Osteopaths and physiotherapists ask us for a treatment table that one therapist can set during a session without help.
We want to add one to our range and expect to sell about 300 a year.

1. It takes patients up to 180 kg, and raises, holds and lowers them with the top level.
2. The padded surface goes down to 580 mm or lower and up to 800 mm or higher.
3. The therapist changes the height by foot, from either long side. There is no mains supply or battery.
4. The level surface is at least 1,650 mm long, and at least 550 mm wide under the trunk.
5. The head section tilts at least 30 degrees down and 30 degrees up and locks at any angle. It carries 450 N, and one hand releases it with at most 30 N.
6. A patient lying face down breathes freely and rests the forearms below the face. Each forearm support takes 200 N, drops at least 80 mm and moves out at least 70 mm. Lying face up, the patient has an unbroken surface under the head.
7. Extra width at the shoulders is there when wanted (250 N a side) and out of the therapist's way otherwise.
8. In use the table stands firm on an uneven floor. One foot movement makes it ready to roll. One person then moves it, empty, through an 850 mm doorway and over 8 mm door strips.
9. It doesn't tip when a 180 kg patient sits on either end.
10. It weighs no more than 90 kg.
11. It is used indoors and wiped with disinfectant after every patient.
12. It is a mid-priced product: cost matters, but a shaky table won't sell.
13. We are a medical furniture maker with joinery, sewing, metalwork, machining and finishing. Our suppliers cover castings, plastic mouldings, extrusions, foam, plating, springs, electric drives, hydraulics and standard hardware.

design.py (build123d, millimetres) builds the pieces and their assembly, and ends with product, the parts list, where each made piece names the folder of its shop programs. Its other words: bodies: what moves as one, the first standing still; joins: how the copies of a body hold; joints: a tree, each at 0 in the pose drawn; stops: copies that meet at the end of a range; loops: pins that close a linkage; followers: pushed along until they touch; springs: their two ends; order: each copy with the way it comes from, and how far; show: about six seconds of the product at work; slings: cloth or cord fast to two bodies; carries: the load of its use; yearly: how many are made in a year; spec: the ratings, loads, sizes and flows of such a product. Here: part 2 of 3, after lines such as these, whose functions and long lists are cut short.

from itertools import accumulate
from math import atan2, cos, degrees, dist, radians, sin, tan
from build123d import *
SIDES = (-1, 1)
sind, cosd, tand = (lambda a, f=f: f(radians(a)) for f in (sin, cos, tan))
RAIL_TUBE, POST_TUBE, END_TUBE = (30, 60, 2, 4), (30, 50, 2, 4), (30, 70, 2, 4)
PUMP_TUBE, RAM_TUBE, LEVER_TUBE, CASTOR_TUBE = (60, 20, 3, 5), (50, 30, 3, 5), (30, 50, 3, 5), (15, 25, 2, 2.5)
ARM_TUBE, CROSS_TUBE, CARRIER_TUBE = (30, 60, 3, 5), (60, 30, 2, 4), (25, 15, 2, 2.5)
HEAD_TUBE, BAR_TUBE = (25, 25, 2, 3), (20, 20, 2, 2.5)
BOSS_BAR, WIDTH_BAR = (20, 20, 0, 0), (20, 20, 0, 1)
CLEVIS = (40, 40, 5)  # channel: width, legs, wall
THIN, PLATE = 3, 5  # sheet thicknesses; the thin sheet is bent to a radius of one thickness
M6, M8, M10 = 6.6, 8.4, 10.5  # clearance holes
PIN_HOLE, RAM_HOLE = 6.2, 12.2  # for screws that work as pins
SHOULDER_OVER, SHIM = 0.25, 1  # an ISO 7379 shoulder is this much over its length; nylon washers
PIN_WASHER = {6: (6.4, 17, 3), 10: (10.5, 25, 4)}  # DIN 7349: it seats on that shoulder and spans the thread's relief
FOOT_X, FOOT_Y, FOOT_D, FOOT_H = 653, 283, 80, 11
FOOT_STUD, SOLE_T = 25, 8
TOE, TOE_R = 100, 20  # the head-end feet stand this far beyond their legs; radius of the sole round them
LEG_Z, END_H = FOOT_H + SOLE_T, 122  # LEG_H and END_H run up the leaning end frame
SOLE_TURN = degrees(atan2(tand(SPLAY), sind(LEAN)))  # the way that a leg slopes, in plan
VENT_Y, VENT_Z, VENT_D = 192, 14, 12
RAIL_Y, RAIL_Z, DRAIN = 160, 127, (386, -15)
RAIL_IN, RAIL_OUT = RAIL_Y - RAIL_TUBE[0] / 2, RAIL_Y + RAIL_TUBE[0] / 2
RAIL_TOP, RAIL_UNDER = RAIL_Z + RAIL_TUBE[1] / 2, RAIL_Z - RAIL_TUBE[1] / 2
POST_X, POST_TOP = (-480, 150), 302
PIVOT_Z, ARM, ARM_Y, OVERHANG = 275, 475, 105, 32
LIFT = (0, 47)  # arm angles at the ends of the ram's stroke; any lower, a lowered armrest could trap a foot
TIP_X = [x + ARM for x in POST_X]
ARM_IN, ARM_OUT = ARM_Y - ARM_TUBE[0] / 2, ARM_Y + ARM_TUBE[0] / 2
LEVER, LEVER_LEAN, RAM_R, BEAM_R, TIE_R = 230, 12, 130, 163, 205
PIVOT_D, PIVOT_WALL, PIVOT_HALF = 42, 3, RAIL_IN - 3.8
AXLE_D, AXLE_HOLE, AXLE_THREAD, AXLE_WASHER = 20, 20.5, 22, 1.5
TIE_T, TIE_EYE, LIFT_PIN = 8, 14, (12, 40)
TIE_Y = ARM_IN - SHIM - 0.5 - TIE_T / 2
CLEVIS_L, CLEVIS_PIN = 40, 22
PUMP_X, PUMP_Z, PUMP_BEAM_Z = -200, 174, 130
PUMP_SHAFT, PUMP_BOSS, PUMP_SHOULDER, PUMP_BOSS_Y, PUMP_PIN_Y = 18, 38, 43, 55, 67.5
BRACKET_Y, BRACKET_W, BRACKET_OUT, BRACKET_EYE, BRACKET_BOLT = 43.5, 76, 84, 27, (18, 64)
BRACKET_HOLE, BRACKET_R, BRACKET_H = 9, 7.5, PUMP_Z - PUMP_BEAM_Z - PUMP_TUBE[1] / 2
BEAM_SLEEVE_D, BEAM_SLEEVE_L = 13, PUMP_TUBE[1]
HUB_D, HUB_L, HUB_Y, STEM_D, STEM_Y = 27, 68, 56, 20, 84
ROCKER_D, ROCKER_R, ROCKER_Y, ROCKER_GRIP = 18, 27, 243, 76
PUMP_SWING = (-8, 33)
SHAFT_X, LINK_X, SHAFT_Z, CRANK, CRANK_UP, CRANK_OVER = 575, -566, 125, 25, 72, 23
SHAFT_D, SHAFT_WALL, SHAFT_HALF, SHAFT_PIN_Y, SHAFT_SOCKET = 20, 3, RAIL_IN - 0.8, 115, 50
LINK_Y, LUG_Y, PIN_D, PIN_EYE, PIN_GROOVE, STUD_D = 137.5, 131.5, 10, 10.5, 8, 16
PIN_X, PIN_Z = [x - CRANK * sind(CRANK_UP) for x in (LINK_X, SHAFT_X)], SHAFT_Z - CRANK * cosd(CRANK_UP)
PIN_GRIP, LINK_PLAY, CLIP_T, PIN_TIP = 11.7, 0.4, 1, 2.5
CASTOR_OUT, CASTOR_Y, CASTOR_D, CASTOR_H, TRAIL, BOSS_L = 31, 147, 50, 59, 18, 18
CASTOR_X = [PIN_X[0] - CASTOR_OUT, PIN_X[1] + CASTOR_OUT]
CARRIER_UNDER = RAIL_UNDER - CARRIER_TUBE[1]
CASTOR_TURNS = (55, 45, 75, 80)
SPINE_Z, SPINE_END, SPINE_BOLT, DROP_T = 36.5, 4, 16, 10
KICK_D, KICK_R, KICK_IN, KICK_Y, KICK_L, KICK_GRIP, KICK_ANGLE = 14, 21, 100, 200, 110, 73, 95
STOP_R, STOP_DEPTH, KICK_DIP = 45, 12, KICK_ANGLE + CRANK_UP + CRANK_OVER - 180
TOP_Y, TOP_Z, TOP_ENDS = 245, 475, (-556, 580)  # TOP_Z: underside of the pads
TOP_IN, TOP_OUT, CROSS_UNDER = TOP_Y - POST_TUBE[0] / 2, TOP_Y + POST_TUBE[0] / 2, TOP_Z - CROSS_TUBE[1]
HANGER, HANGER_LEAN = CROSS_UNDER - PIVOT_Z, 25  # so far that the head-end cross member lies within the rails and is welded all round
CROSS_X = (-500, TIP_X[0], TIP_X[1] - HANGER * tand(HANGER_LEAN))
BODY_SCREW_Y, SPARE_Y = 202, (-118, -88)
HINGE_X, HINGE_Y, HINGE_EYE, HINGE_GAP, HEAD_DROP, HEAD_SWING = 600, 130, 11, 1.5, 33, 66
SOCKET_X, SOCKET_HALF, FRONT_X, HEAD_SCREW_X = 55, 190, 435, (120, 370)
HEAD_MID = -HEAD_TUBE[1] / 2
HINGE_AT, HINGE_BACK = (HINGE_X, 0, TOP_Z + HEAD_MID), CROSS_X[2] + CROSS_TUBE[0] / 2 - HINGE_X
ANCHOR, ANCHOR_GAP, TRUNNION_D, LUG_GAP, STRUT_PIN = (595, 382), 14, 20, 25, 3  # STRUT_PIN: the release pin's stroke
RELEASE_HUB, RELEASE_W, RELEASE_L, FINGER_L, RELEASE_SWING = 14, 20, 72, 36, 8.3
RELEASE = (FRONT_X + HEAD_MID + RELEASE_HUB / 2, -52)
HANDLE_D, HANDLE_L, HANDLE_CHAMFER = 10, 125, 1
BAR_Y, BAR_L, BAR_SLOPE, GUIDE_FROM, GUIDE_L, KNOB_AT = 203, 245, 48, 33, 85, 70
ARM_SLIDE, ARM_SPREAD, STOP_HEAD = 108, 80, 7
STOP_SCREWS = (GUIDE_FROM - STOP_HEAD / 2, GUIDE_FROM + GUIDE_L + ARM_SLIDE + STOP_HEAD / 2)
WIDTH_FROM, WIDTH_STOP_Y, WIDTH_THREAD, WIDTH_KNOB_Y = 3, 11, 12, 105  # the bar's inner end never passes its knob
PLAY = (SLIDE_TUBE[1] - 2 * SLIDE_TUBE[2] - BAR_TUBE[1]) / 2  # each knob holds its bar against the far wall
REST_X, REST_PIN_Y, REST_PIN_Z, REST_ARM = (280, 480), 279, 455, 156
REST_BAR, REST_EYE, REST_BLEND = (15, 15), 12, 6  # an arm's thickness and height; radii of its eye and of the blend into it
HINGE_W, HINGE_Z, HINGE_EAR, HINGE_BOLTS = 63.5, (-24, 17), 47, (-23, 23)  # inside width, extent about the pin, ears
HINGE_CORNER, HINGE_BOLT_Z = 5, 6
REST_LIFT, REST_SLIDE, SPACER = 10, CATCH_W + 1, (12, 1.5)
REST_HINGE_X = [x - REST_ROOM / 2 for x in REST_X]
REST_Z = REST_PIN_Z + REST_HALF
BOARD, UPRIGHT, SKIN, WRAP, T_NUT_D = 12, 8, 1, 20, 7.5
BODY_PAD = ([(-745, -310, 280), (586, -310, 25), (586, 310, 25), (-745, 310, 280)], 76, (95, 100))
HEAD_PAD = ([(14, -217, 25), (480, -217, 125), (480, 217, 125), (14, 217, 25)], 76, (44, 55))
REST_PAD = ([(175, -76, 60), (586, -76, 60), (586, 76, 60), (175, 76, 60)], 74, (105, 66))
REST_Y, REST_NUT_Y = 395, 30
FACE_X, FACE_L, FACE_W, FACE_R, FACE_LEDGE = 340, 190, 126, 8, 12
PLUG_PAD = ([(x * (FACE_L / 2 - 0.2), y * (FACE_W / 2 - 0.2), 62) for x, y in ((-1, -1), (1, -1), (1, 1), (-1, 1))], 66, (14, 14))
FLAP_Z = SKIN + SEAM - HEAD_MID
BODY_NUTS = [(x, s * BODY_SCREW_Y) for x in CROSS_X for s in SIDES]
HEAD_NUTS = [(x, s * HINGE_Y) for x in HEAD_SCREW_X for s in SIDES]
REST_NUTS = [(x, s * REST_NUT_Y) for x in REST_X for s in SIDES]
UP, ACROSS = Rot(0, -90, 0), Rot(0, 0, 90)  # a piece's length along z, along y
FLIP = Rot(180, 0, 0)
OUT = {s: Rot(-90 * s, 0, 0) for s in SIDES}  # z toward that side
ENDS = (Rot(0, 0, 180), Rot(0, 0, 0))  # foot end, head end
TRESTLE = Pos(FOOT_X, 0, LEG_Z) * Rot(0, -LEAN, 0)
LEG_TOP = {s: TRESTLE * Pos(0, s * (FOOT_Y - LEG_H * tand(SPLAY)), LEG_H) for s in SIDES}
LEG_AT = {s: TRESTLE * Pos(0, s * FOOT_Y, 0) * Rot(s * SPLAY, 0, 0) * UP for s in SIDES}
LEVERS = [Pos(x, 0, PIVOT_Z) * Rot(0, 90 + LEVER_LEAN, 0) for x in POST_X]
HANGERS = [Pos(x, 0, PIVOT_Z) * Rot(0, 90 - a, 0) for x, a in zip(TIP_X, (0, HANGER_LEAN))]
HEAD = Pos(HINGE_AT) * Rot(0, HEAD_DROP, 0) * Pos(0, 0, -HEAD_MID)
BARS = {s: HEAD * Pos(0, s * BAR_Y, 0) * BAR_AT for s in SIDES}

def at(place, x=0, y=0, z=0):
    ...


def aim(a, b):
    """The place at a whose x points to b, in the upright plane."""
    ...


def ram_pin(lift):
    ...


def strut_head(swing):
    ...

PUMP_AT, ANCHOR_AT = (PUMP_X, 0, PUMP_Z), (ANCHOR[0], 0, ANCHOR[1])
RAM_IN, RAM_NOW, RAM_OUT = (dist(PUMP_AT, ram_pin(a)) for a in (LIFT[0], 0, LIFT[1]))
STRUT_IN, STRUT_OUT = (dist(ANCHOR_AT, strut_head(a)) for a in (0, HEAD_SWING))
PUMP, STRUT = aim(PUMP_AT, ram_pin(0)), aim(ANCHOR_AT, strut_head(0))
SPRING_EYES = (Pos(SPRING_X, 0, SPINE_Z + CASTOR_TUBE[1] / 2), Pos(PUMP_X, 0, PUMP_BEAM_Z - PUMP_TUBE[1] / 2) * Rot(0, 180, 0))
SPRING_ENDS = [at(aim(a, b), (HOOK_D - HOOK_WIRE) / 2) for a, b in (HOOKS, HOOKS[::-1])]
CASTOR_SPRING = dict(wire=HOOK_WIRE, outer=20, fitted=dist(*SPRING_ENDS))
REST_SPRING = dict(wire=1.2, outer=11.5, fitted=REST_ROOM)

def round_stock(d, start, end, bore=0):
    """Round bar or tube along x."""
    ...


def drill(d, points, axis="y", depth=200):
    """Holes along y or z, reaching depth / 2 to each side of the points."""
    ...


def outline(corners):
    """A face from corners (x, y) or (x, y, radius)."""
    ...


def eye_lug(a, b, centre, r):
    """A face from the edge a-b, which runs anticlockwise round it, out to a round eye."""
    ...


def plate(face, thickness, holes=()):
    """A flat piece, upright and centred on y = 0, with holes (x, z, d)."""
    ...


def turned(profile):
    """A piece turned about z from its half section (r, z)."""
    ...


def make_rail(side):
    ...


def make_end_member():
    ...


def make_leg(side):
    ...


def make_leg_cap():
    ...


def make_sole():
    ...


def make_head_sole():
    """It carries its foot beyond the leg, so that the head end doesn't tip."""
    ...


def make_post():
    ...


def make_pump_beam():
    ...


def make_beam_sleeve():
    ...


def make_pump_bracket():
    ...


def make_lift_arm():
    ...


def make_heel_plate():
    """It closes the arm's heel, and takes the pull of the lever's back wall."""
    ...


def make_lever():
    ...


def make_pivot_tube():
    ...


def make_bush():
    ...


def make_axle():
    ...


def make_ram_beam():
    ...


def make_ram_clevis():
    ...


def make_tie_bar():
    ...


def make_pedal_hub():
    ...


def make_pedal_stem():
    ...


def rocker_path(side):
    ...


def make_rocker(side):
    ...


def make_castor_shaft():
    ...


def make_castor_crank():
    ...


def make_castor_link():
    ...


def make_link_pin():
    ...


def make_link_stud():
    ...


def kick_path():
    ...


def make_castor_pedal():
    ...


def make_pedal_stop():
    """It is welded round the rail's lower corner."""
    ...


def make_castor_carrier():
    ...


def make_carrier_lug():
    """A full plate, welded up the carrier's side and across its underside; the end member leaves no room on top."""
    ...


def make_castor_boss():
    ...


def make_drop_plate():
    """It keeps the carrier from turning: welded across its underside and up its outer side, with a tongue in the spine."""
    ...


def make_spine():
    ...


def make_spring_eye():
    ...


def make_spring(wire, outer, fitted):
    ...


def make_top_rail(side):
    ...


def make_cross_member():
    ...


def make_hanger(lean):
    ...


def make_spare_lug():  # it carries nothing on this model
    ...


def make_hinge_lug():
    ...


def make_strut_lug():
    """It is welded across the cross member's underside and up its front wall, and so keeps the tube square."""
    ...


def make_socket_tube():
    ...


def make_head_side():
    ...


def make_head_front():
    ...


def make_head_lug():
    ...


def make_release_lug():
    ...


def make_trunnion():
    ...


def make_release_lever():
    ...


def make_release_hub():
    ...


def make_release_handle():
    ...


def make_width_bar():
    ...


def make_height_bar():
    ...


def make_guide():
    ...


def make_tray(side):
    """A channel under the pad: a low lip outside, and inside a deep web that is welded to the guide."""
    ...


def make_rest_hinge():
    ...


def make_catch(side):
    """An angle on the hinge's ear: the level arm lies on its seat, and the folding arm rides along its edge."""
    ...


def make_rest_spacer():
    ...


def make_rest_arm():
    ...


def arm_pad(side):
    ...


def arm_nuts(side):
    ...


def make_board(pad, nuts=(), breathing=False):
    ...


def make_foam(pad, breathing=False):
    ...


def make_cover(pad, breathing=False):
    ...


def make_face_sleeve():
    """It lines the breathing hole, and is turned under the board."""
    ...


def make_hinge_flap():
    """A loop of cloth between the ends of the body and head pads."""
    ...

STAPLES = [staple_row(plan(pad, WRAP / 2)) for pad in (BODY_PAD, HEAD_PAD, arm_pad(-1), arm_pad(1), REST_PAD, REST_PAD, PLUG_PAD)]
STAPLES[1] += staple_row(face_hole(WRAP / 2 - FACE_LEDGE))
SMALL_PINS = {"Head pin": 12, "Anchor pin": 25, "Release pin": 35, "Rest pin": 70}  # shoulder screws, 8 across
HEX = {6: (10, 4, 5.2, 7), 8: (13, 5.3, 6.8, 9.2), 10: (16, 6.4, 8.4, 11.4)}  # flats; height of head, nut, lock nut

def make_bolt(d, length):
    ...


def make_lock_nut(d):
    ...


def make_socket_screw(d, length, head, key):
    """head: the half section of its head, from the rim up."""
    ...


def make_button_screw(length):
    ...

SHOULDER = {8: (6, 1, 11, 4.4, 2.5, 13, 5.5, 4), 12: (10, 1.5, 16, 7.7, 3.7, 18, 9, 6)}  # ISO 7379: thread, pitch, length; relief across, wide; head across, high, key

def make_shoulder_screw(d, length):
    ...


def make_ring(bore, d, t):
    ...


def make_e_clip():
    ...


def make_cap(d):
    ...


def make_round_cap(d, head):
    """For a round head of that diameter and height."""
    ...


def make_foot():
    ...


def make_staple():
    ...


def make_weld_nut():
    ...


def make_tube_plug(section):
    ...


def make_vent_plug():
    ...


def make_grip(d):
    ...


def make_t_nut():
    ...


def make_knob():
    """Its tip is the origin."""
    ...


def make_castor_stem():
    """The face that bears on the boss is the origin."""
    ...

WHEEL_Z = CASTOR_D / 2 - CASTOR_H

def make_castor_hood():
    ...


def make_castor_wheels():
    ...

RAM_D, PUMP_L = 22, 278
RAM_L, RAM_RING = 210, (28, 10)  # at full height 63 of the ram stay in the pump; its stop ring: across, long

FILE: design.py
def make_pump():
    with BuildPart() as p:
        with BuildSketch(Plane.XZ):
            add(outline([(-25, -26, 4), (82, -28, 2), (82, 38, 2), (-25, 32, 4)]))
        extrude(amount=30, both=True)
        with Locations(*[(12, s * 30, 40) for s in SIDES]):
            Box(90, 22, 26, mode=Mode.SUBTRACT)  # shoulders of the pump casting
        add(Rot(0, 90, 0) * turned([(0, 82), (28.5, 82), (28.5, 235), (25, 258), (25, PUMP_L - 10), (27, PUMP_L - 10), (27, PUMP_L, 2), (0, PUMP_L)]))
        Cylinder(22, 2 * PUMP_SHOULDER, rotation=(90, 0, 0))
        Cylinder(PUMP_BOSS / 2, 2 * PUMP_BOSS_Y, rotation=(90, 0, 0))
        with Locations((105, 0, 26)):
            Cylinder(9, 10)  # filler plug
        drill(PUMP_SHAFT + 0.1, [(0, 0, 0)])
        add(round_stock(RAM_D + 0.1, RAM_IN - RAM_L, PUMP_L), mode=Mode.SUBTRACT)
        add(round_stock(RAM_RING[0] + 0.1, RAM_IN - RAM_L, RAM_OUT - RAM_L + RAM_RING[1]), mode=Mode.SUBTRACT)
    return p.part

def make_ram():
    with BuildPart() as p:
        add(round_stock(RAM_D, -RAM_L, 11))
        add(round_stock(RAM_RING[0], -RAM_L, RAM_RING[1] - RAM_L))
        drill(RAM_HOLE, [(0, 0, 0)])
    return p.part


def make_pump_shaft():
    with BuildPart() as p:
        Cylinder(PUMP_SHAFT / 2, 160, rotation=(90, 0, 0))
        drill(PIN_HOLE, [(0, s * PUMP_PIN_Y, 0) for s in SIDES], "z")  # sold as 6, drawn with the screw's clearance
    return p.part


STRUT_ROD, STRUT_TIP, STRUT_PIN_TIP = 225, 6, 12.9  # from the trunnion: piston, rod end, release pin
STRUT_PISTON, STRUT_GUIDE = 10, 42  # lengths of the piston, and of the rod's guide and seal in the tube


def make_strut_tube():
    floor, travel = STRUT_IN - STRUT_ROD, STRUT_OUT - STRUT_IN
    with BuildPart() as p:
        add(plate(eye_lug((26, -7), (26, 7), (0, 0), 9), 12, [(0, 0, 8.2)]))
        add(round_stock(28, 25, floor + travel + STRUT_PISTON + STRUT_GUIDE))
        add(round_stock(10.1, floor, STRUT_IN), mode=Mode.SUBTRACT)
        add(round_stock(24.1, floor, floor + travel + STRUT_PISTON), mode=Mode.SUBTRACT)
    return p.part


def make_strut_rod():
    return turned([(0, -STRUT_ROD), (12, -STRUT_ROD), (12, STRUT_PISTON - STRUT_ROD), (5, STRUT_PISTON - STRUT_ROD), (5, STRUT_TIP), (2.05, STRUT_TIP), (2.05, 0), (0, 0)])


def make_strut_pin():
    return turned([(0, STRUT_PIN), (2, STRUT_PIN), (2, STRUT_PIN_TIP, 1.5), (0, STRUT_PIN_TIP)])


if __name__ == "__main__":
    end_member, near_leg, far_leg, leg_cap, sole, foot = make_end_member(), make_leg(-1), make_leg(1), make_leg_cap(), make_sole(), make_foot()
    post, bracket, lift_arm, lever, pivot_tube, bush = make_post(), make_pump_bracket(), make_lift_arm(), make_lever(), make_pivot_tube(), make_bush()
    axle, heel_plate, tie_bar, hub, stem = make_axle(), make_heel_plate(), make_tie_bar(), make_pedal_hub(), make_pedal_stem()
    crank, link, link_pin, link_stud, kick, pedal_stop = make_castor_crank(), make_castor_link(), make_link_pin(), make_link_stud(), make_castor_pedal(), make_pedal_stop()
    carrier, carrier_lug, boss, drop_plate = make_castor_carrier(), make_carrier_lug(), make_castor_boss(), make_drop_plate()
    cross_member, hanger, head_hanger = make_cross_member(), make_hanger(0), make_hanger(HANGER_LEAN)
    spare_lug, hinge_lug, strut_lug, head_side, head_lug, release_lug = make_spare_lug(), make_hinge_lug(), make_strut_lug(), make_head_side(), make_head_lug(), make_release_lug()
    width_bar, height_bar, guide, rest_hinge, catch = make_width_bar(), make_height_bar(), make_guide(), make_rest_hinge(), {s: make_catch(s) for s in SIDES}
    rest_arm, rest_spacer, rest_spring = make_rest_arm(), make_rest_spacer(), make_spring(**REST_SPRING)
    rest_board, rest_foam, rest_cover = make_board(REST_PAD, REST_NUTS), make_foam(REST_PAD), make_cover(REST_PAD)
    castor_stem, castor_hood, castor_wheels, knob, t_nut, e_clip = make_castor_stem(), make_castor_hood(), make_castor_wheels(), make_knob(), make_t_nut(), make_e_clip()
    post_plug, arm_plug, lever_plug, bar_plug, head_plug = map(make_tube_plug, (POST_TUBE, ARM_TUBE, LEVER_TUBE, BAR_TUBE, HEAD_TUBE))
    vent_plug, pump_grip, kick_grip, weld_nut = make_vent_plug(), make_grip(ROCKER_D), make_grip(KICK_D), make_weld_nut()
    axle_washer, washer, nylon_washer = make_ring(M10, 25, AXLE_WASHER), make_ring(13, 24, SHIM), make_ring(M8, 16, SHIM)
    axle_bolt, spine_bolt, bracket_bolt = make_bolt(10, 20), make_bolt(8, 30), make_bolt(8, 40)
    lift_pin, pin = make_shoulder_screw(*LIFT_PIN), {n: make_shoulder_screw(8, length) for n, length in SMALL_PINS.items()}
    short_screw, long_screw, beam_sleeve, spring_eye = make_button_screw(16), make_button_screw(30), make_beam_sleeve(), make_spring_eye()
    hub_bolt, stop_screw = make_socket_screw(6, 35, [(5, 0), (5, 6)], 5), {n: make_socket_screw(4, n, [(STOP_HEAD / 2, 0), (STOP_HEAD / 2, 4)], 3) for n in (10, 20)}
    nut, cap, pin_washer = {d: make_lock_nut(d) for d in HEX}, {d: make_cap(d) for d in (8, 10)}, {d: make_ring(*PIN_WASHER[d]) for d in PIN_WASHER}
    pin_cap, hub_cap, staple = make_round_cap(18, 9), make_round_cap(10, 6), make_staple()
    head_sole, foot_cap, pad_screw, rest_screw = make_head_sole(), make_round_cap(10, FOOT_STUD - SOLE_T), make_button_screw(12), make_button_screw(25)

    pivots = [Pos(x, 0, PIVOT_Z) for x in (*POST_X, *TIP_X)]
    pivot_ends = [p * OUT[s] for p in pivots for s in SIDES]
    tie_ends = [p * Pos(TIE_R, s * ARM_OUT, 0) * OUT[s] for p in LEVERS for s in SIDES]
    corners = [e * Pos(FOOT_X, s * FOOT_Y, 0) * Rot(0, 0, s * SOLE_TURN) for e in ENDS for s in SIDES]
    feet = corners[:2] + [Pos(TOE, 0, 0) * c for c in corners[2:]]

    brackets = [Pos(PUMP_X, 0, PUMP_Z - BRACKET_H) * e for e in ENDS]
    bracket_bolts = [b * Pos(e * BRACKET_BOLT[0], BRACKET_BOLT[1], 0) for b in brackets for e in SIDES]
    pump_pins = [Pos(PUMP_X, s * PUMP_PIN_Y, PUMP_Z) for s in SIDES]
    lift_pins = [*tie_ends, Pos(ram_pin(0)) * OUT[-1] * Pos(0, 0, CLEVIS[0] / 2)]
    shaft = Pos(SHAFT_X, 0, SHAFT_Z) * Rot(0, 90 - KICK_ANGLE, 0)
    throw = Rot(0, 90 + CRANK_UP, 0)
    pins = [Pos(x, s * (LUG_Y - PLATE / 2), PIN_Z) * OUT[-s] for x in PIN_X for s in SIDES]
    studs = [Pos(LINK_X, s * (LINK_Y + PLATE / 2 + LINK_PLAY), SHAFT_Z) * OUT[s] for s in SIDES]
    castors = [Pos(x, s * CASTOR_Y, CARRIER_UNDER - BOSS_L) for x in CASTOR_X for s in SIDES]
    swivels = [c * Rot(0, 0, a) for c, a in zip(castors, CASTOR_TURNS)]
    drops = [Pos(x, 0, SPINE_Z) * e for x, e in zip(CASTOR_X, ENDS)]
    spine_bolts = [Pos(at(d, -SPINE_BOLT)) for d in drops]
    head_pivots = [Pos(HINGE_AT) * Pos(0, s * (HINGE_Y + PLATE / 2), 0) * OUT[s] for s in SIDES]
    release, strut_end = HEAD * Pos(RELEASE[0], 0, RELEASE[1]), STRUT * Pos(STRUT_IN, 0, 0)
    width_bars = [HEAD * Pos(SOCKET_X, 0, HEAD_MID + PLAY) * Rot(0, 90, 0) * Rot(0, 0, 90 * s) for s in SIDES]
    guides = [BARS[s] * OUT[s] * Pos(0, 0, PLAY) for s in SIDES]

    clamps = [HEAD * Pos(SOCKET_X, s * WIDTH_KNOB_Y, HEAD_MID) * FLIP for s in SIDES] + [g * Pos(KNOB_AT, 0, 0) for g in guides]
    hinges = [Pos(x, s * REST_PIN_Y, REST_PIN_Z) for s in SIDES for x in REST_HINGE_X]
    small_pins = {"Head pin": head_pivots, "Anchor pin": [Pos(ANCHOR_AT) * OUT[-1] * Pos(0, 0, ANCHOR_GAP / 2 + PLATE)],
                  "Release pin": [release * OUT[-1] * Pos(0, 0, LUG_GAP / 2 + PLATE)], "Rest pin": [h * Rot(0, 90, 0) * Pos(0, 0, HINGE_W / 2 + THIN) for h in hinges]}
    lift_tails = [p * FLIP * Pos(0, 0, LIFT_PIN[1] + SHOULDER_OVER) for p in lift_pins]
    pivot_tails = [p * FLIP * Pos(0, 0, length + SHOULDER_OVER) for n, length in SMALL_PINS.items() for p in small_pins[n]]
    hinge_bolts = [Pos(x + dx, s * TOP_OUT, REST_PIN_Z + HINGE_BOLT_Z) * OUT[s] for s in SIDES for x in REST_HINGE_X for dx in HINGE_BOLTS]
    rests, body, plug = [Pos(0, s * REST_Y, REST_Z) for s in SIDES], Pos(0, 0, TOP_Z), HEAD * Pos(FACE_X, 0, BOARD + SKIN)
    body_nuts, head_nuts = [body * Pos(p) for p in BODY_NUTS], [HEAD * Pos(p) for p in HEAD_NUTS]
    tray_nuts, rest_nuts = [HEAD * Pos(p) for s in SIDES for p in arm_nuts(s)], [r * Pos(p) for r in rests for p in REST_NUTS]

    assembly = Compound(children=[
        Pos(0, -RAIL_Y, RAIL_Z) * make_rail(-1),  # Near rail-1
        Pos(0, RAIL_Y, RAIL_Z) * make_rail(1),  # Far rail-1
        *[e * TRESTLE * Pos(0, 0, END_H) * ACROSS * end_member for e in ENDS],  # End member
        *[e * LEG_AT[-1] * near_leg for e in ENDS],  # Left leg
        *[e * LEG_AT[1] * far_leg for e in ENDS],  # Right leg
        *[e * LEG_TOP[s] * leg_cap for e in ENDS for s in SIDES],  # Leg cap
        *[c * Pos(0, 0, FOOT_H) * sole for c in corners[:2]],  # Sole
        *[Pos(FOOT_X, s * FOOT_Y, FOOT_H) * head_sole for s in SIDES],  # Head sole
        *[f * foot for f in feet],  # Foot
        *[f * Pos(0, 0, FOOT_H + SOLE_T) * foot_cap for f in feet[2:]],  # Foot cap
        *[e * TRESTLE * Pos(-END_TUBE[0] / 2, s * VENT_Y, END_H + VENT_Z) * UP * vent_plug for e in ENDS for s in SIDES],  # Vent plug
        *[p * Pos(0, s * RAIL_Y, 0) * UP * post for p in pivots[:2] for s in SIDES],  # Post
        *[Pos(x, s * RAIL_Y, POST_TOP) * UP * post_plug for x in POST_X for s in SIDES],  # Tube plug
        Pos(PUMP_X, 0, PUMP_BEAM_Z) * ACROSS * make_pump_beam(),  # Pump beam-1
        *[b * Pos(0, 0, -PUMP_TUBE[2] - BEAM_SLEEVE_L) * UP * beam_sleeve for b in bracket_bolts],  # Beam sleeve
        *[b * bracket for b in brackets],  # Pump bracket
        *[b * Pos(0, 0, PLATE) * bracket_bolt for b in bracket_bolts],  # Bracket bolt
        *[b * Pos(0, 0, -PUMP_TUBE[2] - BEAM_SLEEVE_L) * FLIP * nut[8] for b in bracket_bolts],  # M8 nut

        *[p * Pos(0, s * ARM_Y, 0) * lift_arm for p in pivots[:2] for s in SIDES],  # Lift arm
        *[p * Pos(OVERHANG, s * ARM_Y, 0) * arm_plug for p in pivots[2:] for s in SIDES],  # Arm tip plug
        *[p * Pos(-OVERHANG - PLATE / 2, s * ARM_Y, 0) * ACROSS * heel_plate for p in pivots[:2] for s in SIDES],  # Heel plate
        *[p * Pos(0, s * ARM_Y, 0) * lever for p in LEVERS for s in SIDES],  # Lever
        *[p * Pos(LEVER, s * ARM_Y, 0) * lever_plug for p in LEVERS for s in SIDES],  # Lever plug
        *[p * ACROSS * pivot_tube for p in pivots],  # Pivot tube
        *[p * Pos(0, 0, PIVOT_HALF) * bush for p in pivot_ends],  # Bush
        *[p * ACROSS * axle for p in pivots],  # Axle
        *[p * Pos(0, 0, RAIL_OUT) * axle_washer for p in pivot_ends],  # Axle washer
        *[p * Pos(0, 0, RAIL_OUT + AXLE_WASHER) * axle_bolt for p in pivot_ends],  # Axle bolt with thread lock
        *[p * Pos(0, 0, RAIL_OUT + AXLE_WASHER) * cap[10] for p in pivot_ends],  # M10 cap
        LEVERS[1] * Pos(BEAM_R, 0, 0) * UP * ACROSS * make_ram_beam(),  # Ram beam-1
        LEVERS[1] * Pos(BEAM_R - RAM_TUBE[1] / 2, 0, CLEVIS_PIN) * Rot(0, 180, 0) * make_ram_clevis(),  # Ram clevis-1
        *[Pos(at(LEVERS[0], TIE_R, s * TIE_Y)) * tie_bar for s in SIDES],  # Tie bar
        *[p * Pos(0, 0, -LEVER_TUBE[0] - SHIM) * washer for p in tie_ends],  # Tie washer
        *[p * lift_pin for p in lift_pins],  # Lift pin
        *[p * pin_cap for p in lift_pins],  # Pin cap
        *[p * pin_washer[10] for p in lift_tails],  # Lift washer
        *[p * Pos(0, 0, PIN_WASHER[10][2]) * nut[10] for p in lift_tails],  # M10 nut

        PUMP * make_pump(),  # Pump-1
        PUMP * Pos(RAM_NOW, 0, 0) * make_ram(),  # Ram-1
        Pos(PUMP_AT) * make_pump_shaft(),  # Pump shaft-1
        *[Pos(PUMP_AT) * OUT[s] * Pos(0, 0, HUB_Y) * hub for s in SIDES],  # Pedal hub
        *[Pos(PUMP_AT) * Rot(0, 0, 90 * s) * stem for s in SIDES],  # Pedal stem
        Pos(PUMP_X, -ROCKER_Y, PUMP_Z) * make_rocker(-1),  # Near rocker-1
        Pos(PUMP_X, ROCKER_Y, PUMP_Z) * make_rocker(1),  # Far rocker-1
        *[Pos(PUMP_X, s * ROCKER_Y, PUMP_Z) * Pos(rocker_path(s)[k]) * OUT[s] * pump_grip for s in SIDES for k in (0, -1)],  # Pump grip
        *[p * Pos(0, 0, HUB_D / 2) * hub_bolt for p in pump_pins],  # Hub bolt
        *[p * Pos(0, 0, HUB_D / 2) * hub_cap for p in pump_pins],  # Hub cap
        *[p * FLIP * Pos(0, 0, HUB_D / 2) * nut[6] for p in pump_pins],  # M6 nut

        shaft * ACROSS * make_castor_shaft(),  # Castor shaft-1
        *[Pos(SHAFT_X, s * LINK_Y, SHAFT_Z) * throw * crank for s in SIDES],  # Castor crank
        *[shaft * e * kick for e in ENDS],  # Castor pedal
        *[shaft * e * Pos(kick_path()[-1]) * OUT[1] * kick_grip for e in ENDS],  # Castor grip
        *[shaft * Pos(0, s * SHAFT_PIN_Y, SHAFT_D / 2) * long_screw for s in SIDES],  # Pedal screw
        *[shaft * Pos(0, s * SHAFT_PIN_Y, -SHAFT_D / 2) * FLIP * nut[6] for s in SIDES],  # M6 nut
        *[Pos(SHAFT_X - STOP_R, s * RAIL_OUT, RAIL_UNDER) * Rot(0, 0, 90 * s) * pedal_stop for s in SIDES],  # Pedal stop
        *[p * link_stud for p in studs],  # Link stud
        *[Pos(LINK_X, s * LINK_Y, SHAFT_Z) * throw * link for s in SIDES],  # Castor link
        *[p * link_pin for p in pins],  # Link pin
        *[p * Pos(0, 0, -PIN_GRIP - CLIP_T) * e_clip for p in pins],  # E-clip
        *[p * Pos(0, 0, -PLATE - 2 * LINK_PLAY - CLIP_T) * e_clip for p in studs],  # E-clip
        *[Pos(x, 0, RAIL_UNDER - CARRIER_TUBE[1] / 2) * ACROSS * carrier for x in CASTOR_X],  # Castor carrier
        *[Pos(x, s * LUG_Y, PIN_Z) * e * carrier_lug for x, e in zip(PIN_X, ENDS) for s in SIDES],  # Carrier lug
        *[c * UP * boss for c in castors],  # Castor boss
        *[d * drop_plate for d in drops],  # Drop plate
        Pos(0, 0, SPINE_Z) * make_spine(),  # Spine-1
        *[p * OUT[-1] * Pos(0, 0, CASTOR_TUBE[0] / 2) * spine_bolt for p in spine_bolts],  # Spine bolt
        *[p * OUT[-1] * Pos(0, 0, CASTOR_TUBE[0] / 2) * cap[8] for p in spine_bolts],  # M8 cap
        *[p * OUT[1] * Pos(0, 0, CASTOR_TUBE[0] / 2) * nut[8] for p in spine_bolts],  # M8 nut
        *[p * spring_eye for p in SPRING_EYES],  # Spring eye
        aim(*SPRING_ENDS) * Rot(0, 90, 0) * ACROSS * make_spring(**CASTOR_SPRING),  # Castor spring-1
        *[c * castor_stem for c in castors],  # Castor stem
        *[c * castor_hood for c in swivels],  # Castor hood
        *[c * Pos(TRAIL, 0, WHEEL_Z) * OUT[1] * castor_wheels for c in swivels],  # Castor wheels

        Pos(0, -TOP_Y, TOP_Z - POST_TUBE[1] / 2) * make_top_rail(-1),  # Near top rail-1
        Pos(0, TOP_Y, TOP_Z - POST_TUBE[1] / 2) * make_top_rail(1),  # Far top rail-1
        *[Pos(x, s * TOP_Y, TOP_Z - POST_TUBE[1] / 2) * e * post_plug for x, e in zip(TOP_ENDS, ENDS) for s in SIDES],  # Tube plug
        *[Pos(x, 0, TOP_Z - CROSS_TUBE[1] / 2) * ACROSS * cross_member for x in CROSS_X],  # Cross member
        *[HANGERS[0] * Pos(0, s * RAIL_Y, 0) * hanger for s in SIDES],  # Hanger
        *[HANGERS[1] * Pos(0, s * RAIL_Y, 0) * head_hanger for s in SIDES],  # Head hanger
        *[h * Pos(OVERHANG, s * RAIL_Y, 0) * post_plug for h in HANGERS for s in SIDES],  # Tube plug
        *[Pos(CROSS_X[1], y, CROSS_UNDER) * spare_lug for y in SPARE_Y],  # Spare lug
        *[Pos(HINGE_AT) * Pos(0, s * (HINGE_Y - PLATE - HINGE_GAP), 0) * hinge_lug for s in SIDES],  # Hinge lug
        *[Pos(ANCHOR_AT) * Pos(0, s * (ANCHOR_GAP + PLATE) / 2, 0) * strut_lug for s in SIDES],  # Strut lug

        HEAD * Pos(SOCKET_X, 0, HEAD_MID) * ACROSS * make_socket_tube(),  # Socket tube-1
        *[HEAD * Pos(0, s * HINGE_Y, HEAD_MID) * head_side for s in SIDES],  # Head side
        HEAD * Pos(FRONT_X, 0, HEAD_MID) * ACROSS * make_head_front(),  # Head front-1
        *[HEAD * Pos(0, s * HINGE_Y, HEAD_MID) * head_lug for s in SIDES],  # Head lug
        *[HEAD * Pos(0, s * (LUG_GAP + PLATE) / 2, 0) * release_lug for s in SIDES],  # Release lug
        *[HEAD * Pos(FRONT_X, s * (HINGE_Y - HEAD_MID), HEAD_MID) * Rot(0, 0, 90 * s) * head_plug for s in SIDES],  # Head plug
        *[p * Pos(0, 0, -PLATE - SHIM) * nylon_washer for p in head_pivots],  # Hinge washer
        *[p * pin["Head pin"] for p in small_pins["Head pin"]],  # Head pin
        small_pins["Anchor pin"][0] * pin["Anchor pin"],  # Anchor pin-1
        small_pins["Release pin"][0] * pin["Release pin"],  # Release pin-1
        *[p * pin["Rest pin"] for p in small_pins["Rest pin"]],  # Rest pin
        *[p * pin_washer[6] for p in pivot_tails],  # Pivot washer
        *[p * Pos(0, 0, PIN_WASHER[6][2]) * nut[6] for p in pivot_tails],  # Pivot nut
        STRUT * make_strut_tube(),  # Strut tube-1
        strut_end * Rot(0, 90, 0) * make_strut_rod(),  # Strut rod-1
        strut_end * Rot(0, 90, 0) * make_strut_pin(),  # Strut pin-1
        strut_end * ACROSS * make_trunnion(),  # Trunnion-1
        release * make_release_lever(),  # Release lever-1
        release * ACROSS * make_release_hub(),  # Release hub-1
        release * Pos(RELEASE_L + HANDLE_D / 2, 0, -(RELEASE_HUB + PLATE) / 2) * ACROSS * make_release_handle(),  # Release handle-1

        *[p * width_bar for p in width_bars],  # Width bar
        *[p * Pos(WIDTH_STOP_Y, 0, WIDTH_BAR[1] / 2) * stop_screw[10] for p in width_bars],  # Width stop
        *[BARS[s] * height_bar for s in SIDES],  # Height bar
        *[BARS[s] * Pos(BAR_L, 0, 0) * bar_plug for s in SIDES],  # Bar plug
        *[BARS[s] * Pos(x, 0, -BAR_TUBE[1] / 2) * FLIP * stop_screw[20] for x in STOP_SCREWS for s in SIDES],  # Stop screw
        *[g * guide for g in guides],  # Guide

        HEAD * make_tray(-1),  # Near tray-1
        HEAD * make_tray(1),  # Far tray-1
        *[c * Pos(0, 0, web - HEAD_MID) * weld_nut for c, web in zip(clamps, (0, 0, THIN, THIN))],  # Weld nut
        *[c * Pos(0, 0, BAR_TUBE[1] / 2 - PLAY) * knob for c in clamps],  # Knob

        *[h * ENDS[k // 2] * rest_hinge for k, h in enumerate(hinges)],  # Rest hinge
        *[h * Pos(HINGE_W / 2, 0, 0) * catch[-1] for h in hinges[:2]],  # Near catch
        *[h * Pos(HINGE_W / 2, 0, 0) * catch[1] for h in hinges[2:]],  # Far catch
        *[h * Pos(REST_SLIDE - HINGE_W / 2, 0, 0) * rest_spacer for h in hinges[::2]],  # Rest spacer
        *[h * Pos(-HINGE_W / 2, 0, 0) * Rot(0, 90, 0) * rest_spring for h in hinges[1::2]],  # Rest spring
        *[p * Pos(0, 0, THIN) * short_screw for p in hinge_bolts],  # Hinge screw
        *[p * FLIP * Pos(0, 0, POST_TUBE[2]) * nut[6] for p in hinge_bolts],  # M6 nut
        *[Pos(x, s * REST_PIN_Y, REST_PIN_Z) * Rot(0, 0, 90 * s) * rest_arm for s in SIDES for x in REST_X],  # Rest arm

        body * make_board(BODY_PAD, BODY_NUTS),  # Body board-1
        body * make_foam(BODY_PAD),  # Body foam-1
        body * make_cover(BODY_PAD),  # Body cover-1
        HEAD * make_board(HEAD_PAD, HEAD_NUTS, True),  # Head board-1
        HEAD * make_foam(HEAD_PAD, True),  # Head foam-1
        HEAD * make_cover(HEAD_PAD, True),  # Head cover-1
        HEAD * make_face_sleeve(),  # Face sleeve-1
        Pos(HINGE_AT) * Pos(FLAP_Z * tand(HEAD_DROP / 2), 0, FLAP_Z) * make_hinge_flap(),  # Hinge flap-1
        plug * make_board(PLUG_PAD),  # Plug board-1
        plug * make_foam(PLUG_PAD),  # Plug foam-1
        plug * make_cover(PLUG_PAD),  # Plug cover-1
        HEAD * make_board(arm_pad(-1), arm_nuts(-1)),  # Near arm board-1
        HEAD * make_foam(arm_pad(-1)),  # Near arm foam-1
        HEAD * make_cover(arm_pad(-1)),  # Near arm cover-1
        HEAD * make_board(arm_pad(1), arm_nuts(1)),  # Far arm board-1
        HEAD * make_foam(arm_pad(1)),  # Far arm foam-1
        HEAD * make_cover(arm_pad(1)),  # Far arm cover-1
        *[r * rest_board for r in rests],  # Rest board
        *[r * rest_foam for r in rests],  # Rest foam
        *[r * rest_cover for r in rests],  # Rest cover
        *[p * q * staple for p, row in zip((body, HEAD, HEAD, HEAD, *rests, plug), STAPLES) for q in row],  # Staple
        *[p * Pos(0, 0, BOARD) * t_nut for p in body_nuts + head_nuts + tray_nuts + rest_nuts],  # T-nut
        *[p * FLIP * Pos(0, 0, CROSS_TUBE[2]) * pad_screw for p in body_nuts],  # Pad screw
        *[p * FLIP * Pos(0, 0, HEAD_TUBE[2]) * pad_screw for p in head_nuts],  # Pad screw
        *[p * FLIP * Pos(0, 0, THIN) * pad_screw for p in tray_nuts],  # Pad screw
        *[p * FLIP * Pos(0, 0, REST_BAR[1]) * rest_screw for p in rest_nuts],  # Rest screw
    ])


# ---- The product

RATING = 1770  # N: a patient of 180 kg
WHITE, BLACK, VINYL = "#f1f2ee paint", "#17181a paint", "#4a5456 vinyl-coated fabric"
S235, S355, TURNING = "mild steel S235", "structural steel S355", "free-cutting steel 11SMnPb30"
AXLE_BOLT = "Axle bolt with thread lock"
PADS = ("Body", "Head", "Plug", "Near arm", "Far arm", "Rest")


def made(material, finish, *names, **more):
    return {n: {"folder": n.lower().replace(" ", "_"), "material": material, "finish": finish, **more} for n in names}


def bought(name, finish="black plastic", material="HDPE", **more):
    return {"bought": name, "finish": finish, "material": material, **more}


def thread(male, d, pitch, start, end):
    return [{"male": male, "d": d, "pitch": pitch, "from": start, "to": end}]


def shoulder_screw(d, length):
    size, pitch, reach, _, relief, *_ = SHOULDER[d]
    end = -length - SHOULDER_OVER
    return bought(f"shoulder screw ISO 7379 {d} x {length}, class 12.9", "blackened steel", "steel", threads=thread(True, size, pitch, [0, 0, end - relief], [0, 0, end - reach]))


ACTUATOR = f"hydraulic foot-pump actuator, 10 kN, stroke {RAM_OUT - RAM_IN:.0f}, self-locking, with pedal return spring"
GAS_STRUT = f"rigid-locking gas strut 10/28, 400 N, stroke {STRUT_OUT - STRUT_IN:.0f}, with release pin; rod M10 x 1 x 18 with thread lock"
CASTOR = "heavy-duty twin-wheel swivel castor 50 mm, 100 kg, on an 8 mm steel axle; stem M10 x 15 with thread lock"
PIECES = {
    **made(S355, WHITE, "Near rail", "Far rail", "Post", "Lift arm", "Heel plate", "Lever", "Ram beam", "Near top rail", "Far top rail", "Hanger", "Head hanger",
           "Pedal hub", "Pedal stem", "Near rocker", "Far rocker", "Castor pedal", "Drop plate", "Spine", "Head sole"),
    **made(S235, WHITE, "End member", "Left leg", "Right leg", "Leg cap", "Sole", "Pump beam", "Beam sleeve", "Pivot tube", "Ram clevis", "Tie bar",
           "Castor shaft", "Castor crank", "Pedal stop", "Link stud", "Castor link", "Castor carrier", "Carrier lug", "Castor boss", "Spring eye",
           "Cross member", "Spare lug", "Hinge lug", "Strut lug", "Socket tube", "Head side", "Head front", "Head lug", "Release lug"),
    **made(S355, BLACK, "Pump bracket", "Release lever", "Near tray", "Far tray", "Rest hinge", "Near catch", "Far catch"),
    **made(S235, BLACK, "Release hub", "Release handle", "Guide", "Rest spacer", "Rest arm"),
    **made(S235, "chrome", "Width bar"), **made(S355, "chrome", "Height bar"),
    **made("steel C45", "zinc steel", "Axle"),
    **made(TURNING, "zinc steel", "Link pin", "Trunnion"),
    **made("spring steel", "blackened steel", "Castor spring", "Rest spring"),
    **made("acetal (POM)", "white plastic", "Bush"),
    **made("plywood", "plywood", *[p + " board" for p in PADS]),
    **made("foam", "#e6dfa8 foam", *[p + " foam" for p in PADS]),
    **made("fabric", VINYL, *[p + " cover" for p in PADS], "Face sleeve", "Hinge flap"),  # wipe-clean vinyl on a knitted back
    "Pump": bought(ACTUATOR, "#8d9498 paint", "aluminium", grams=2400), "Ram": bought(ACTUATOR, "chrome", "steel"), "Pump shaft": bought(ACTUATOR, "zinc steel", "steel"),
    "Strut tube": bought(GAS_STRUT, BLACK, "steel", grams=350), "Strut pin": bought(GAS_STRUT, "chrome", "steel"),
    "Strut rod": bought(GAS_STRUT, "chrome", "steel", threads=thread(True, 10, 1, [0, 0, STRUT_TIP - 18], [0, 0, STRUT_TIP])),  # screwed in to set the lever's free play
    "Castor stem": bought(CASTOR, "blackened steel", "steel", threads=thread(True, 10, 1.5, [0, 0, 0], [0, 0, 15])),
    "Castor hood": bought(CASTOR, material="PA6"), "Castor wheels": bought(CASTOR, material="PA6"),
    "Foot": bought(f"levelling foot {FOOT_D} with rubber base; stud M10 x {FOOT_STUD} with locking patch", "black rubber", "steel", grams=110,
                   threads=thread(True, 10, 1.5, [0, 0, FOOT_H], [0, 0, FOOT_H + FOOT_STUD])),  # any one is turned down by up to 10; only its stud and core are steel
    "Foot cap": bought("push-on cap for an M10 stud, 18 deep"),
    "Staple": bought("upholstery staple 80/10", "zinc steel", "steel"),
    "Knob": bought("T-knob 46 with stud M8 x 30", material="steel", grams=35, threads=thread(True, 8, 1.25, [0, 0, 0], [0, 0, 30])),  # only the stud is steel
    "Weld nut": bought("weld nut DIN 929 M8", BLACK, "steel", threads=thread(False, 8, 1.25, [0, 0, -0.9], [0, 0, 6.5])),  # each takes the coat of its tube
    "T-nut": bought("pronged T-nut M6 x 9", "zinc steel", "steel", threads=thread(False, 6, 1, [0, 0, -9], [0, 0, 1.2])),
    "Tube plug": bought("ribbed tube plug 50 x 30 x 2"), "Lever plug": bought("ribbed tube plug 50 x 30 x 3"), "Head plug": bought("ribbed tube plug 25 x 25 x 2"),
    "Bar plug": bought("ribbed tube plug 20 x 20 x 2"), "Vent plug": bought("square blanking plug for a 12 mm hole"),
    "Arm tip plug": bought("ribbed tube plug 60 x 30 x 3, 10 deep"), "Pin cap": bought("push-on cap for an 18 mm round head"), "Hub cap": bought("push-on cap for a 10 mm round head"),
    "Pump grip": bought(f"push-on grip {ROCKER_D} x 50", material="rubber"), "Castor grip": bought(f"push-on grip {KICK_D} x 50", material="rubber"),
    **{f"M{d} cap": bought(f"push-on hexagon cap M{d}") for d in (8, 10)},
    **{f"M{d} nut": {"bought": f"ISO7040 M{d}"} for d in HEX}, "Pivot nut": {"bought": "ISO7040 M6"},
    **{f"{use} screw": {"bought": f"ISO7380 M6x{n}"} for use, n in (("Pad", 12), ("Hinge", 16), ("Pedal", 30), ("Rest", 25))},
    "Lift pin": shoulder_screw(*LIFT_PIN), **{n: shoulder_screw(8, length) for n, length in SMALL_PINS.items()},
    "Lift washer": bought("heavy washer DIN 7349 M10", "zinc steel", "steel"), "Pivot washer": bought("heavy washer DIN 7349 M6", "blackened steel", "steel"),
    "Axle washer": bought("penny washer 10.5 x 25 x 1.5", "zinc steel", "steel"),
    "Tie washer": bought("nylon washer 13 x 24 x 1", "white plastic", "PA6"), "Hinge washer": bought("nylon washer 8.4 x 16 x 1", "white plastic", "PA6"),
    AXLE_BOLT: {"bought": "ISO4017 M10x20"}, "Spine bolt": {"bought": "ISO4017 M8x30"}, "Bracket bolt": {"bought": "ISO4017 M8x40"},
    "Hub bolt": {"bought": "ISO4762 M6x35", "finish": "blackened steel"},  # class 12.9: it carries the pedal's torque
    "Stop screw": {"bought": "ISO4762 M4x20"}, "Width stop": {"bought": "ISO4762 M4x10"}, "E-clip": {"bought": "DIN6799 8"},
}

X, Y, Z = Vector(1, 0, 0), Vector(0, 1, 0), Vector(0, 0, 1)
U, W = X.rotate(Axis.Y, HEAD_DROP), Z.rotate(Axis.Y, HEAD_DROP)  # along and out of the head pad
B, N = U.rotate(Axis.Y, BAR_SLOPE), W.rotate(Axis.Y, BAR_SLOPE)  # along and across the height bars
RAM_WAY, STRUT_WAY = PUMP.x_axis.direction, STRUT.x_axis.direction
BOTH = list(zip((1, 2), SIDES, ("Near", "Far")))


def c(name, *numbers):
    return [f"{name}-{k}" for k in numbers or (1,)]


def span(name, first, last):
    return c(name, *range(first, last + 1))


def join(kind, these, those):
    """Each of these to the one of those in the same share of its list."""
    return [[a, those[k * len(those) // len(these)], kind] for k, a in enumerate(these)]


def put(copies, way=None, travel=100, **more):
    return {"put": copies, **({"from": way, "travel": travel} if way else {}), **more}


def pair(name, first=1, way=1, travel=100):
    """Two copies that come from their own sides, or from the middle."""
    return [put(c(name, first + k), Y * s * way, travel) for k, s in enumerate(SIDES)]


def group(name, steps, way=None, travel=100, **more):
    return [{"group": name, "steps": steps}, put(["@" + name], way, travel, **more)]


def pad(name, k=1):
    return [f"{name} {layer}-{k}" for layer in ("board", "foam", "cover")]


def padded_board(k, up):
    layers, nuts, _ = PAD_PARTS[k]
    return [put(layers[:1]), *([put(nuts, up, 30)] if nuts else []), put(layers[1:2], up)]


def upholster(k, up):
    layers, _, staples = PAD_PARTS[k]
    return group(layers[2], [*padded_board(k, up), put(layers[2:], up), put(staples, -up, 20)], up, 150)


def upholster_top():
    """Lining and hinge flap are sewn to the empty covers. Then the boards go in, and both pads go on the frame as one."""
    steps = [put(c("Head cover")), put(c("Face sleeve"), -W), put(c("Hinge flap"), -U), put(c("Body cover"), -X)]
    for k, up in enumerate((Z, W)):
        steps += [*group(f"padded board {k + 1}", padded_board(k, up), -up), put(PAD_PARTS[k][2], -up, 20)]
    return group("body and head pads", steps, Z + W, 150)


def hinge(name, on, moves, place, axis=-Y, **more):
    return {"name": name, "type": "hinge", "on": on, "moves": moves, "at": place, "axis": axis, **more}


def slide(name, on, moves, place, axis, limits, **more):
    return hinge(name, on, moves, place, axis, type="slide", range=limits, **more)


def bolted(bolt, nut, way, travel=80):
    return [put(bolt, way, travel), put(nut, -way, 35)]


def pinned(pin, k, way, travel=80):
    return [put(pin, way, travel), put(c("Pivot washer", k), -way, 30), put(c("Pivot nut", k), -way, 30)]


RAILS, LEGS, HANGER_COPIES = ["Near rail-1", "Far rail-1"], ["Left leg-1", "Right leg-1", "Left leg-2", "Right leg-2"], c("Hanger", 1, 2) + c("Head hanger", 1, 2)
ROCKERS, TRAYS, TOP_RAILS = ([f"{side} {name}-1" for side in ("Near", "Far")] for name in ("rocker", "tray", "top rail"))
PAD_NUTS = [(pad("Body"), span("T-nut", 1, 6)), (pad("Head"), span("T-nut", 7, 10)), (pad("Near arm"), c("T-nut", 11, 12)), (pad("Far arm"), c("T-nut", 13, 14)),
            (pad("Rest", 1), span("T-nut", 15, 18)), (pad("Rest", 2), span("T-nut", 19, 22)), (pad("Plug"), [])]
PAD_PARTS = [(*parts, span("Staple", last - len(row) + 1, last)) for parts, row, last in zip(PAD_NUTS, STAPLES, accumulate(map(len, STAPLES)))]


def lift_frame(k):
    own = (2 * k - 1, 2 * k)
    return [*c("Lift arm", *own), *c("Lever", *own), *c("Arm tip plug", *own), *c("Heel plate", *own), *c("Lever plug", *own),
            *c("Pivot tube", k, k + 2), *c("Bush", *own, 2 * k + 3, 2 * k + 4), *[f"{n}-{i}" for n in ("Lift pin", "Pin cap", "Tie washer", "Lift washer", "M10 nut") for i in own]]


BODIES = {
    "base": RAILS,
    "foot lift": lift_frame(1),
    "head lift": lift_frame(2) + ["Ram beam-1", "Ram clevis-1", "Lift pin-5", "Pin cap-5", "Lift washer-5", "M10 nut-5"],
    "pump": c("Pump"), "ram": c("Ram"),
    "pump pedals": ["Pump shaft-1", *ROCKERS, *span("Pump grip", 1, 4), *[f"{n}-{k}" for n in ("Pedal hub", "Pedal stem", "Hub bolt", "Hub cap", "M6 nut") for k in (1, 2)]],
    "castor shaft": ["Castor shaft-1", *c("M6 nut", 3, 4), *[f"{n}-{k}" for n in ("Castor crank", "Castor pedal", "Castor grip", "Pedal screw") for k in (1, 2)]],
    "castor chassis": ["Spine-1", "Spring eye-1", *c("M8 nut", 5, 6), *[f"{n}-{k}" for n in ("Castor carrier", "Drop plate", "Spine bolt", "M8 cap") for k in (1, 2)],
                       *[f"{n}-{k}" for n in ("Carrier lug", "Castor boss", "Castor stem", "Link pin", "E-clip") for k in range(1, 5)]],
    **{f"castor {k}": c("Castor hood", k) for k in range(1, 5)}, **{f"wheels {k}": c("Castor wheels", k) for k in range(1, 5)},
    "top": [*TOP_RAILS, *span("Cross member", 1, 3), *HANGER_COPIES, *span("Tube plug", 5, 12), *c("Axle", 3, 4), "Anchor pin-1",
            *[f"{n}-{k}" for n in ("Axle washer", AXLE_BOLT, "M10 cap") for k in range(5, 9)], *[f"Pivot {n}-{k}" for n in ("washer", "nut") for k in (1, 2, 3, 5, 6, 7, 8)],
            *[f"{n}-{k}" for n in ("Spare lug", "Hinge lug", "Strut lug", "Head pin", "Hinge washer", "Rest spring", "Near catch", "Far catch") for k in (1, 2)], "Hinge flap-1",
            *[f"{n}-{k}" for n in ("Rest hinge", "Rest pin") for k in range(1, 5)], *span("Hinge screw", 1, 8), *span("Pad screw", 1, 6), *span("M6 nut", 5, 12), *sum(PAD_PARTS[0], [])],
    "head": ["Socket tube-1", "Head front-1", "Release pin-1", "Pivot washer-4", "Pivot nut-4", "Face sleeve-1", *span("Pad screw", 7, 10), *sum(PAD_PARTS[1], []),
             *[f"{n}-{k}" for n in ("Head side", "Head lug", "Release lug", "Head plug", "Weld nut") for k in (1, 2)]],
    "strut": c("Strut tube"), "strut rod": ["Strut rod-1", "Trunnion-1"], "strut pin": c("Strut pin"),
    "release": ["Release lever-1", "Release hub-1", "Release handle-1"], "plug": sum(PAD_PARTS[6], []),
    **{f"knob {k}": c("Knob", k) for k in range(1, 5)},
}
JOINTS = [
    hinge("lift", "base", "head lift", (POST_X[1], 0, PIVOT_Z), range=LIFT, holds_by=["Ram-1", "Pump-1"]),
    hinge("foot lift", "base", "foot lift", (POST_X[0], 0, PIVOT_Z)),
    hinge("top", "head lift", "top", (TIP_X[1], 0, PIVOT_Z)),
    hinge("pump rock", "base", "pump", PUMP_AT),
    slide("ram", "pump", "ram", ram_pin(0), RAM_WAY, [RAM_IN - RAM_NOW, RAM_OUT - RAM_NOW], holds_by=["Ram-1", "Pump-1"]),
    hinge("pump pedal", "pump", "pump pedals", PUMP_AT, Y, range=PUMP_SWING, holds_by=["Pump shaft-1", "Pump-1"]),  # sprung back; it drives the ram by oil, inside the unit
    hinge("castor pedal", "base", "castor shaft", (SHAFT_X, 0, SHAFT_Z), range=[0, CRANK_UP + CRANK_OVER]),  # the wheels lift the table by 10, and its weight holds the cranks past centre; here the base stays
    hinge("castor chassis", "castor shaft", "castor chassis", (PIN_X[1], 0, PIN_Z)),
    hinge("head tilt", "top", "head", HINGE_AT, range=[0, HEAD_SWING], after={"release": RELEASE_SWING}, holds_by=["Strut rod-1", "Strut tube-1"]),
    hinge("strut swing", "top", "strut", ANCHOR_AT),
    slide("strut", "strut", "strut rod", strut_head(0), STRUT_WAY, [0, STRUT_OUT - STRUT_IN], holds_by=["Strut rod-1", "Strut tube-1"]),
    slide("strut pin", "strut rod", "strut pin", strut_head(0), STRUT_WAY, [-STRUT_PIN, 0]),
    hinge("release", "head", "release", at(HEAD, RELEASE[0], 0, RELEASE[1]), range=[0, RELEASE_SWING], holds_by="hand"),  # let go, it is pushed back by the strut's gas-loaded pin
    slide("plug", "head", "plug", at(HEAD, FACE_X), W, [0, 80], loose=True),
]
LOOPS = [
    {"between": ["top", "foot lift"], "at": (TIP_X[0], 0, PIVOT_Z), "axis": Y},
    {"between": ["ram", "head lift"], "at": ram_pin(0), "axis": Y},
    {"between": ["strut rod", "head"], "at": strut_head(0), "axis": Y},
]
STOPS = [
    *[{"joint": "lift", "at": end, "between": ["Ram-1", "Pump-1"]} for end in LIFT],
    *[{"joint": "head tilt", "at": end, "between": ["Strut rod-1", "Strut tube-1"]} for end in (0, HEAD_SWING)],
    {"joint": "castor pedal", "at": 0, "between": ["Castor carrier-2", "Near rail-1"]},
    {"joint": "castor pedal", "at": CRANK_UP + CRANK_OVER, "between": ["Castor pedal-1", "Pedal stop-1"]},
    {"joint": "release", "at": 0, "between": ["Release lever-1", "Head front-1"]},
    {"joint": "release", "at": RELEASE_SWING, "between": ["Release lever-1", "Trunnion-1"]},
]
SPRINGS = [{"copy": "Castor spring-1", "from": ["castor chassis", SPRING_ENDS[0]], "to": ["base", SPRING_ENDS[1]]}]
for k, (x, s) in enumerate(((x, s) for x in CASTOR_X for s in SIDES), 1):
    stem_at = Pos(x, s * CASTOR_Y, CARRIER_UNDER - BOSS_L) * Rot(0, 0, CASTOR_TURNS[k - 1])
    JOINTS += [hinge(f"swivel {k}", "castor chassis", f"castor {k}", at(stem_at), Z),
               hinge(f"wheels {k}", f"castor {k}", f"wheels {k}", at(stem_at, TRAIL, 0, WHEEL_Z), stem_at.y_axis.direction)]
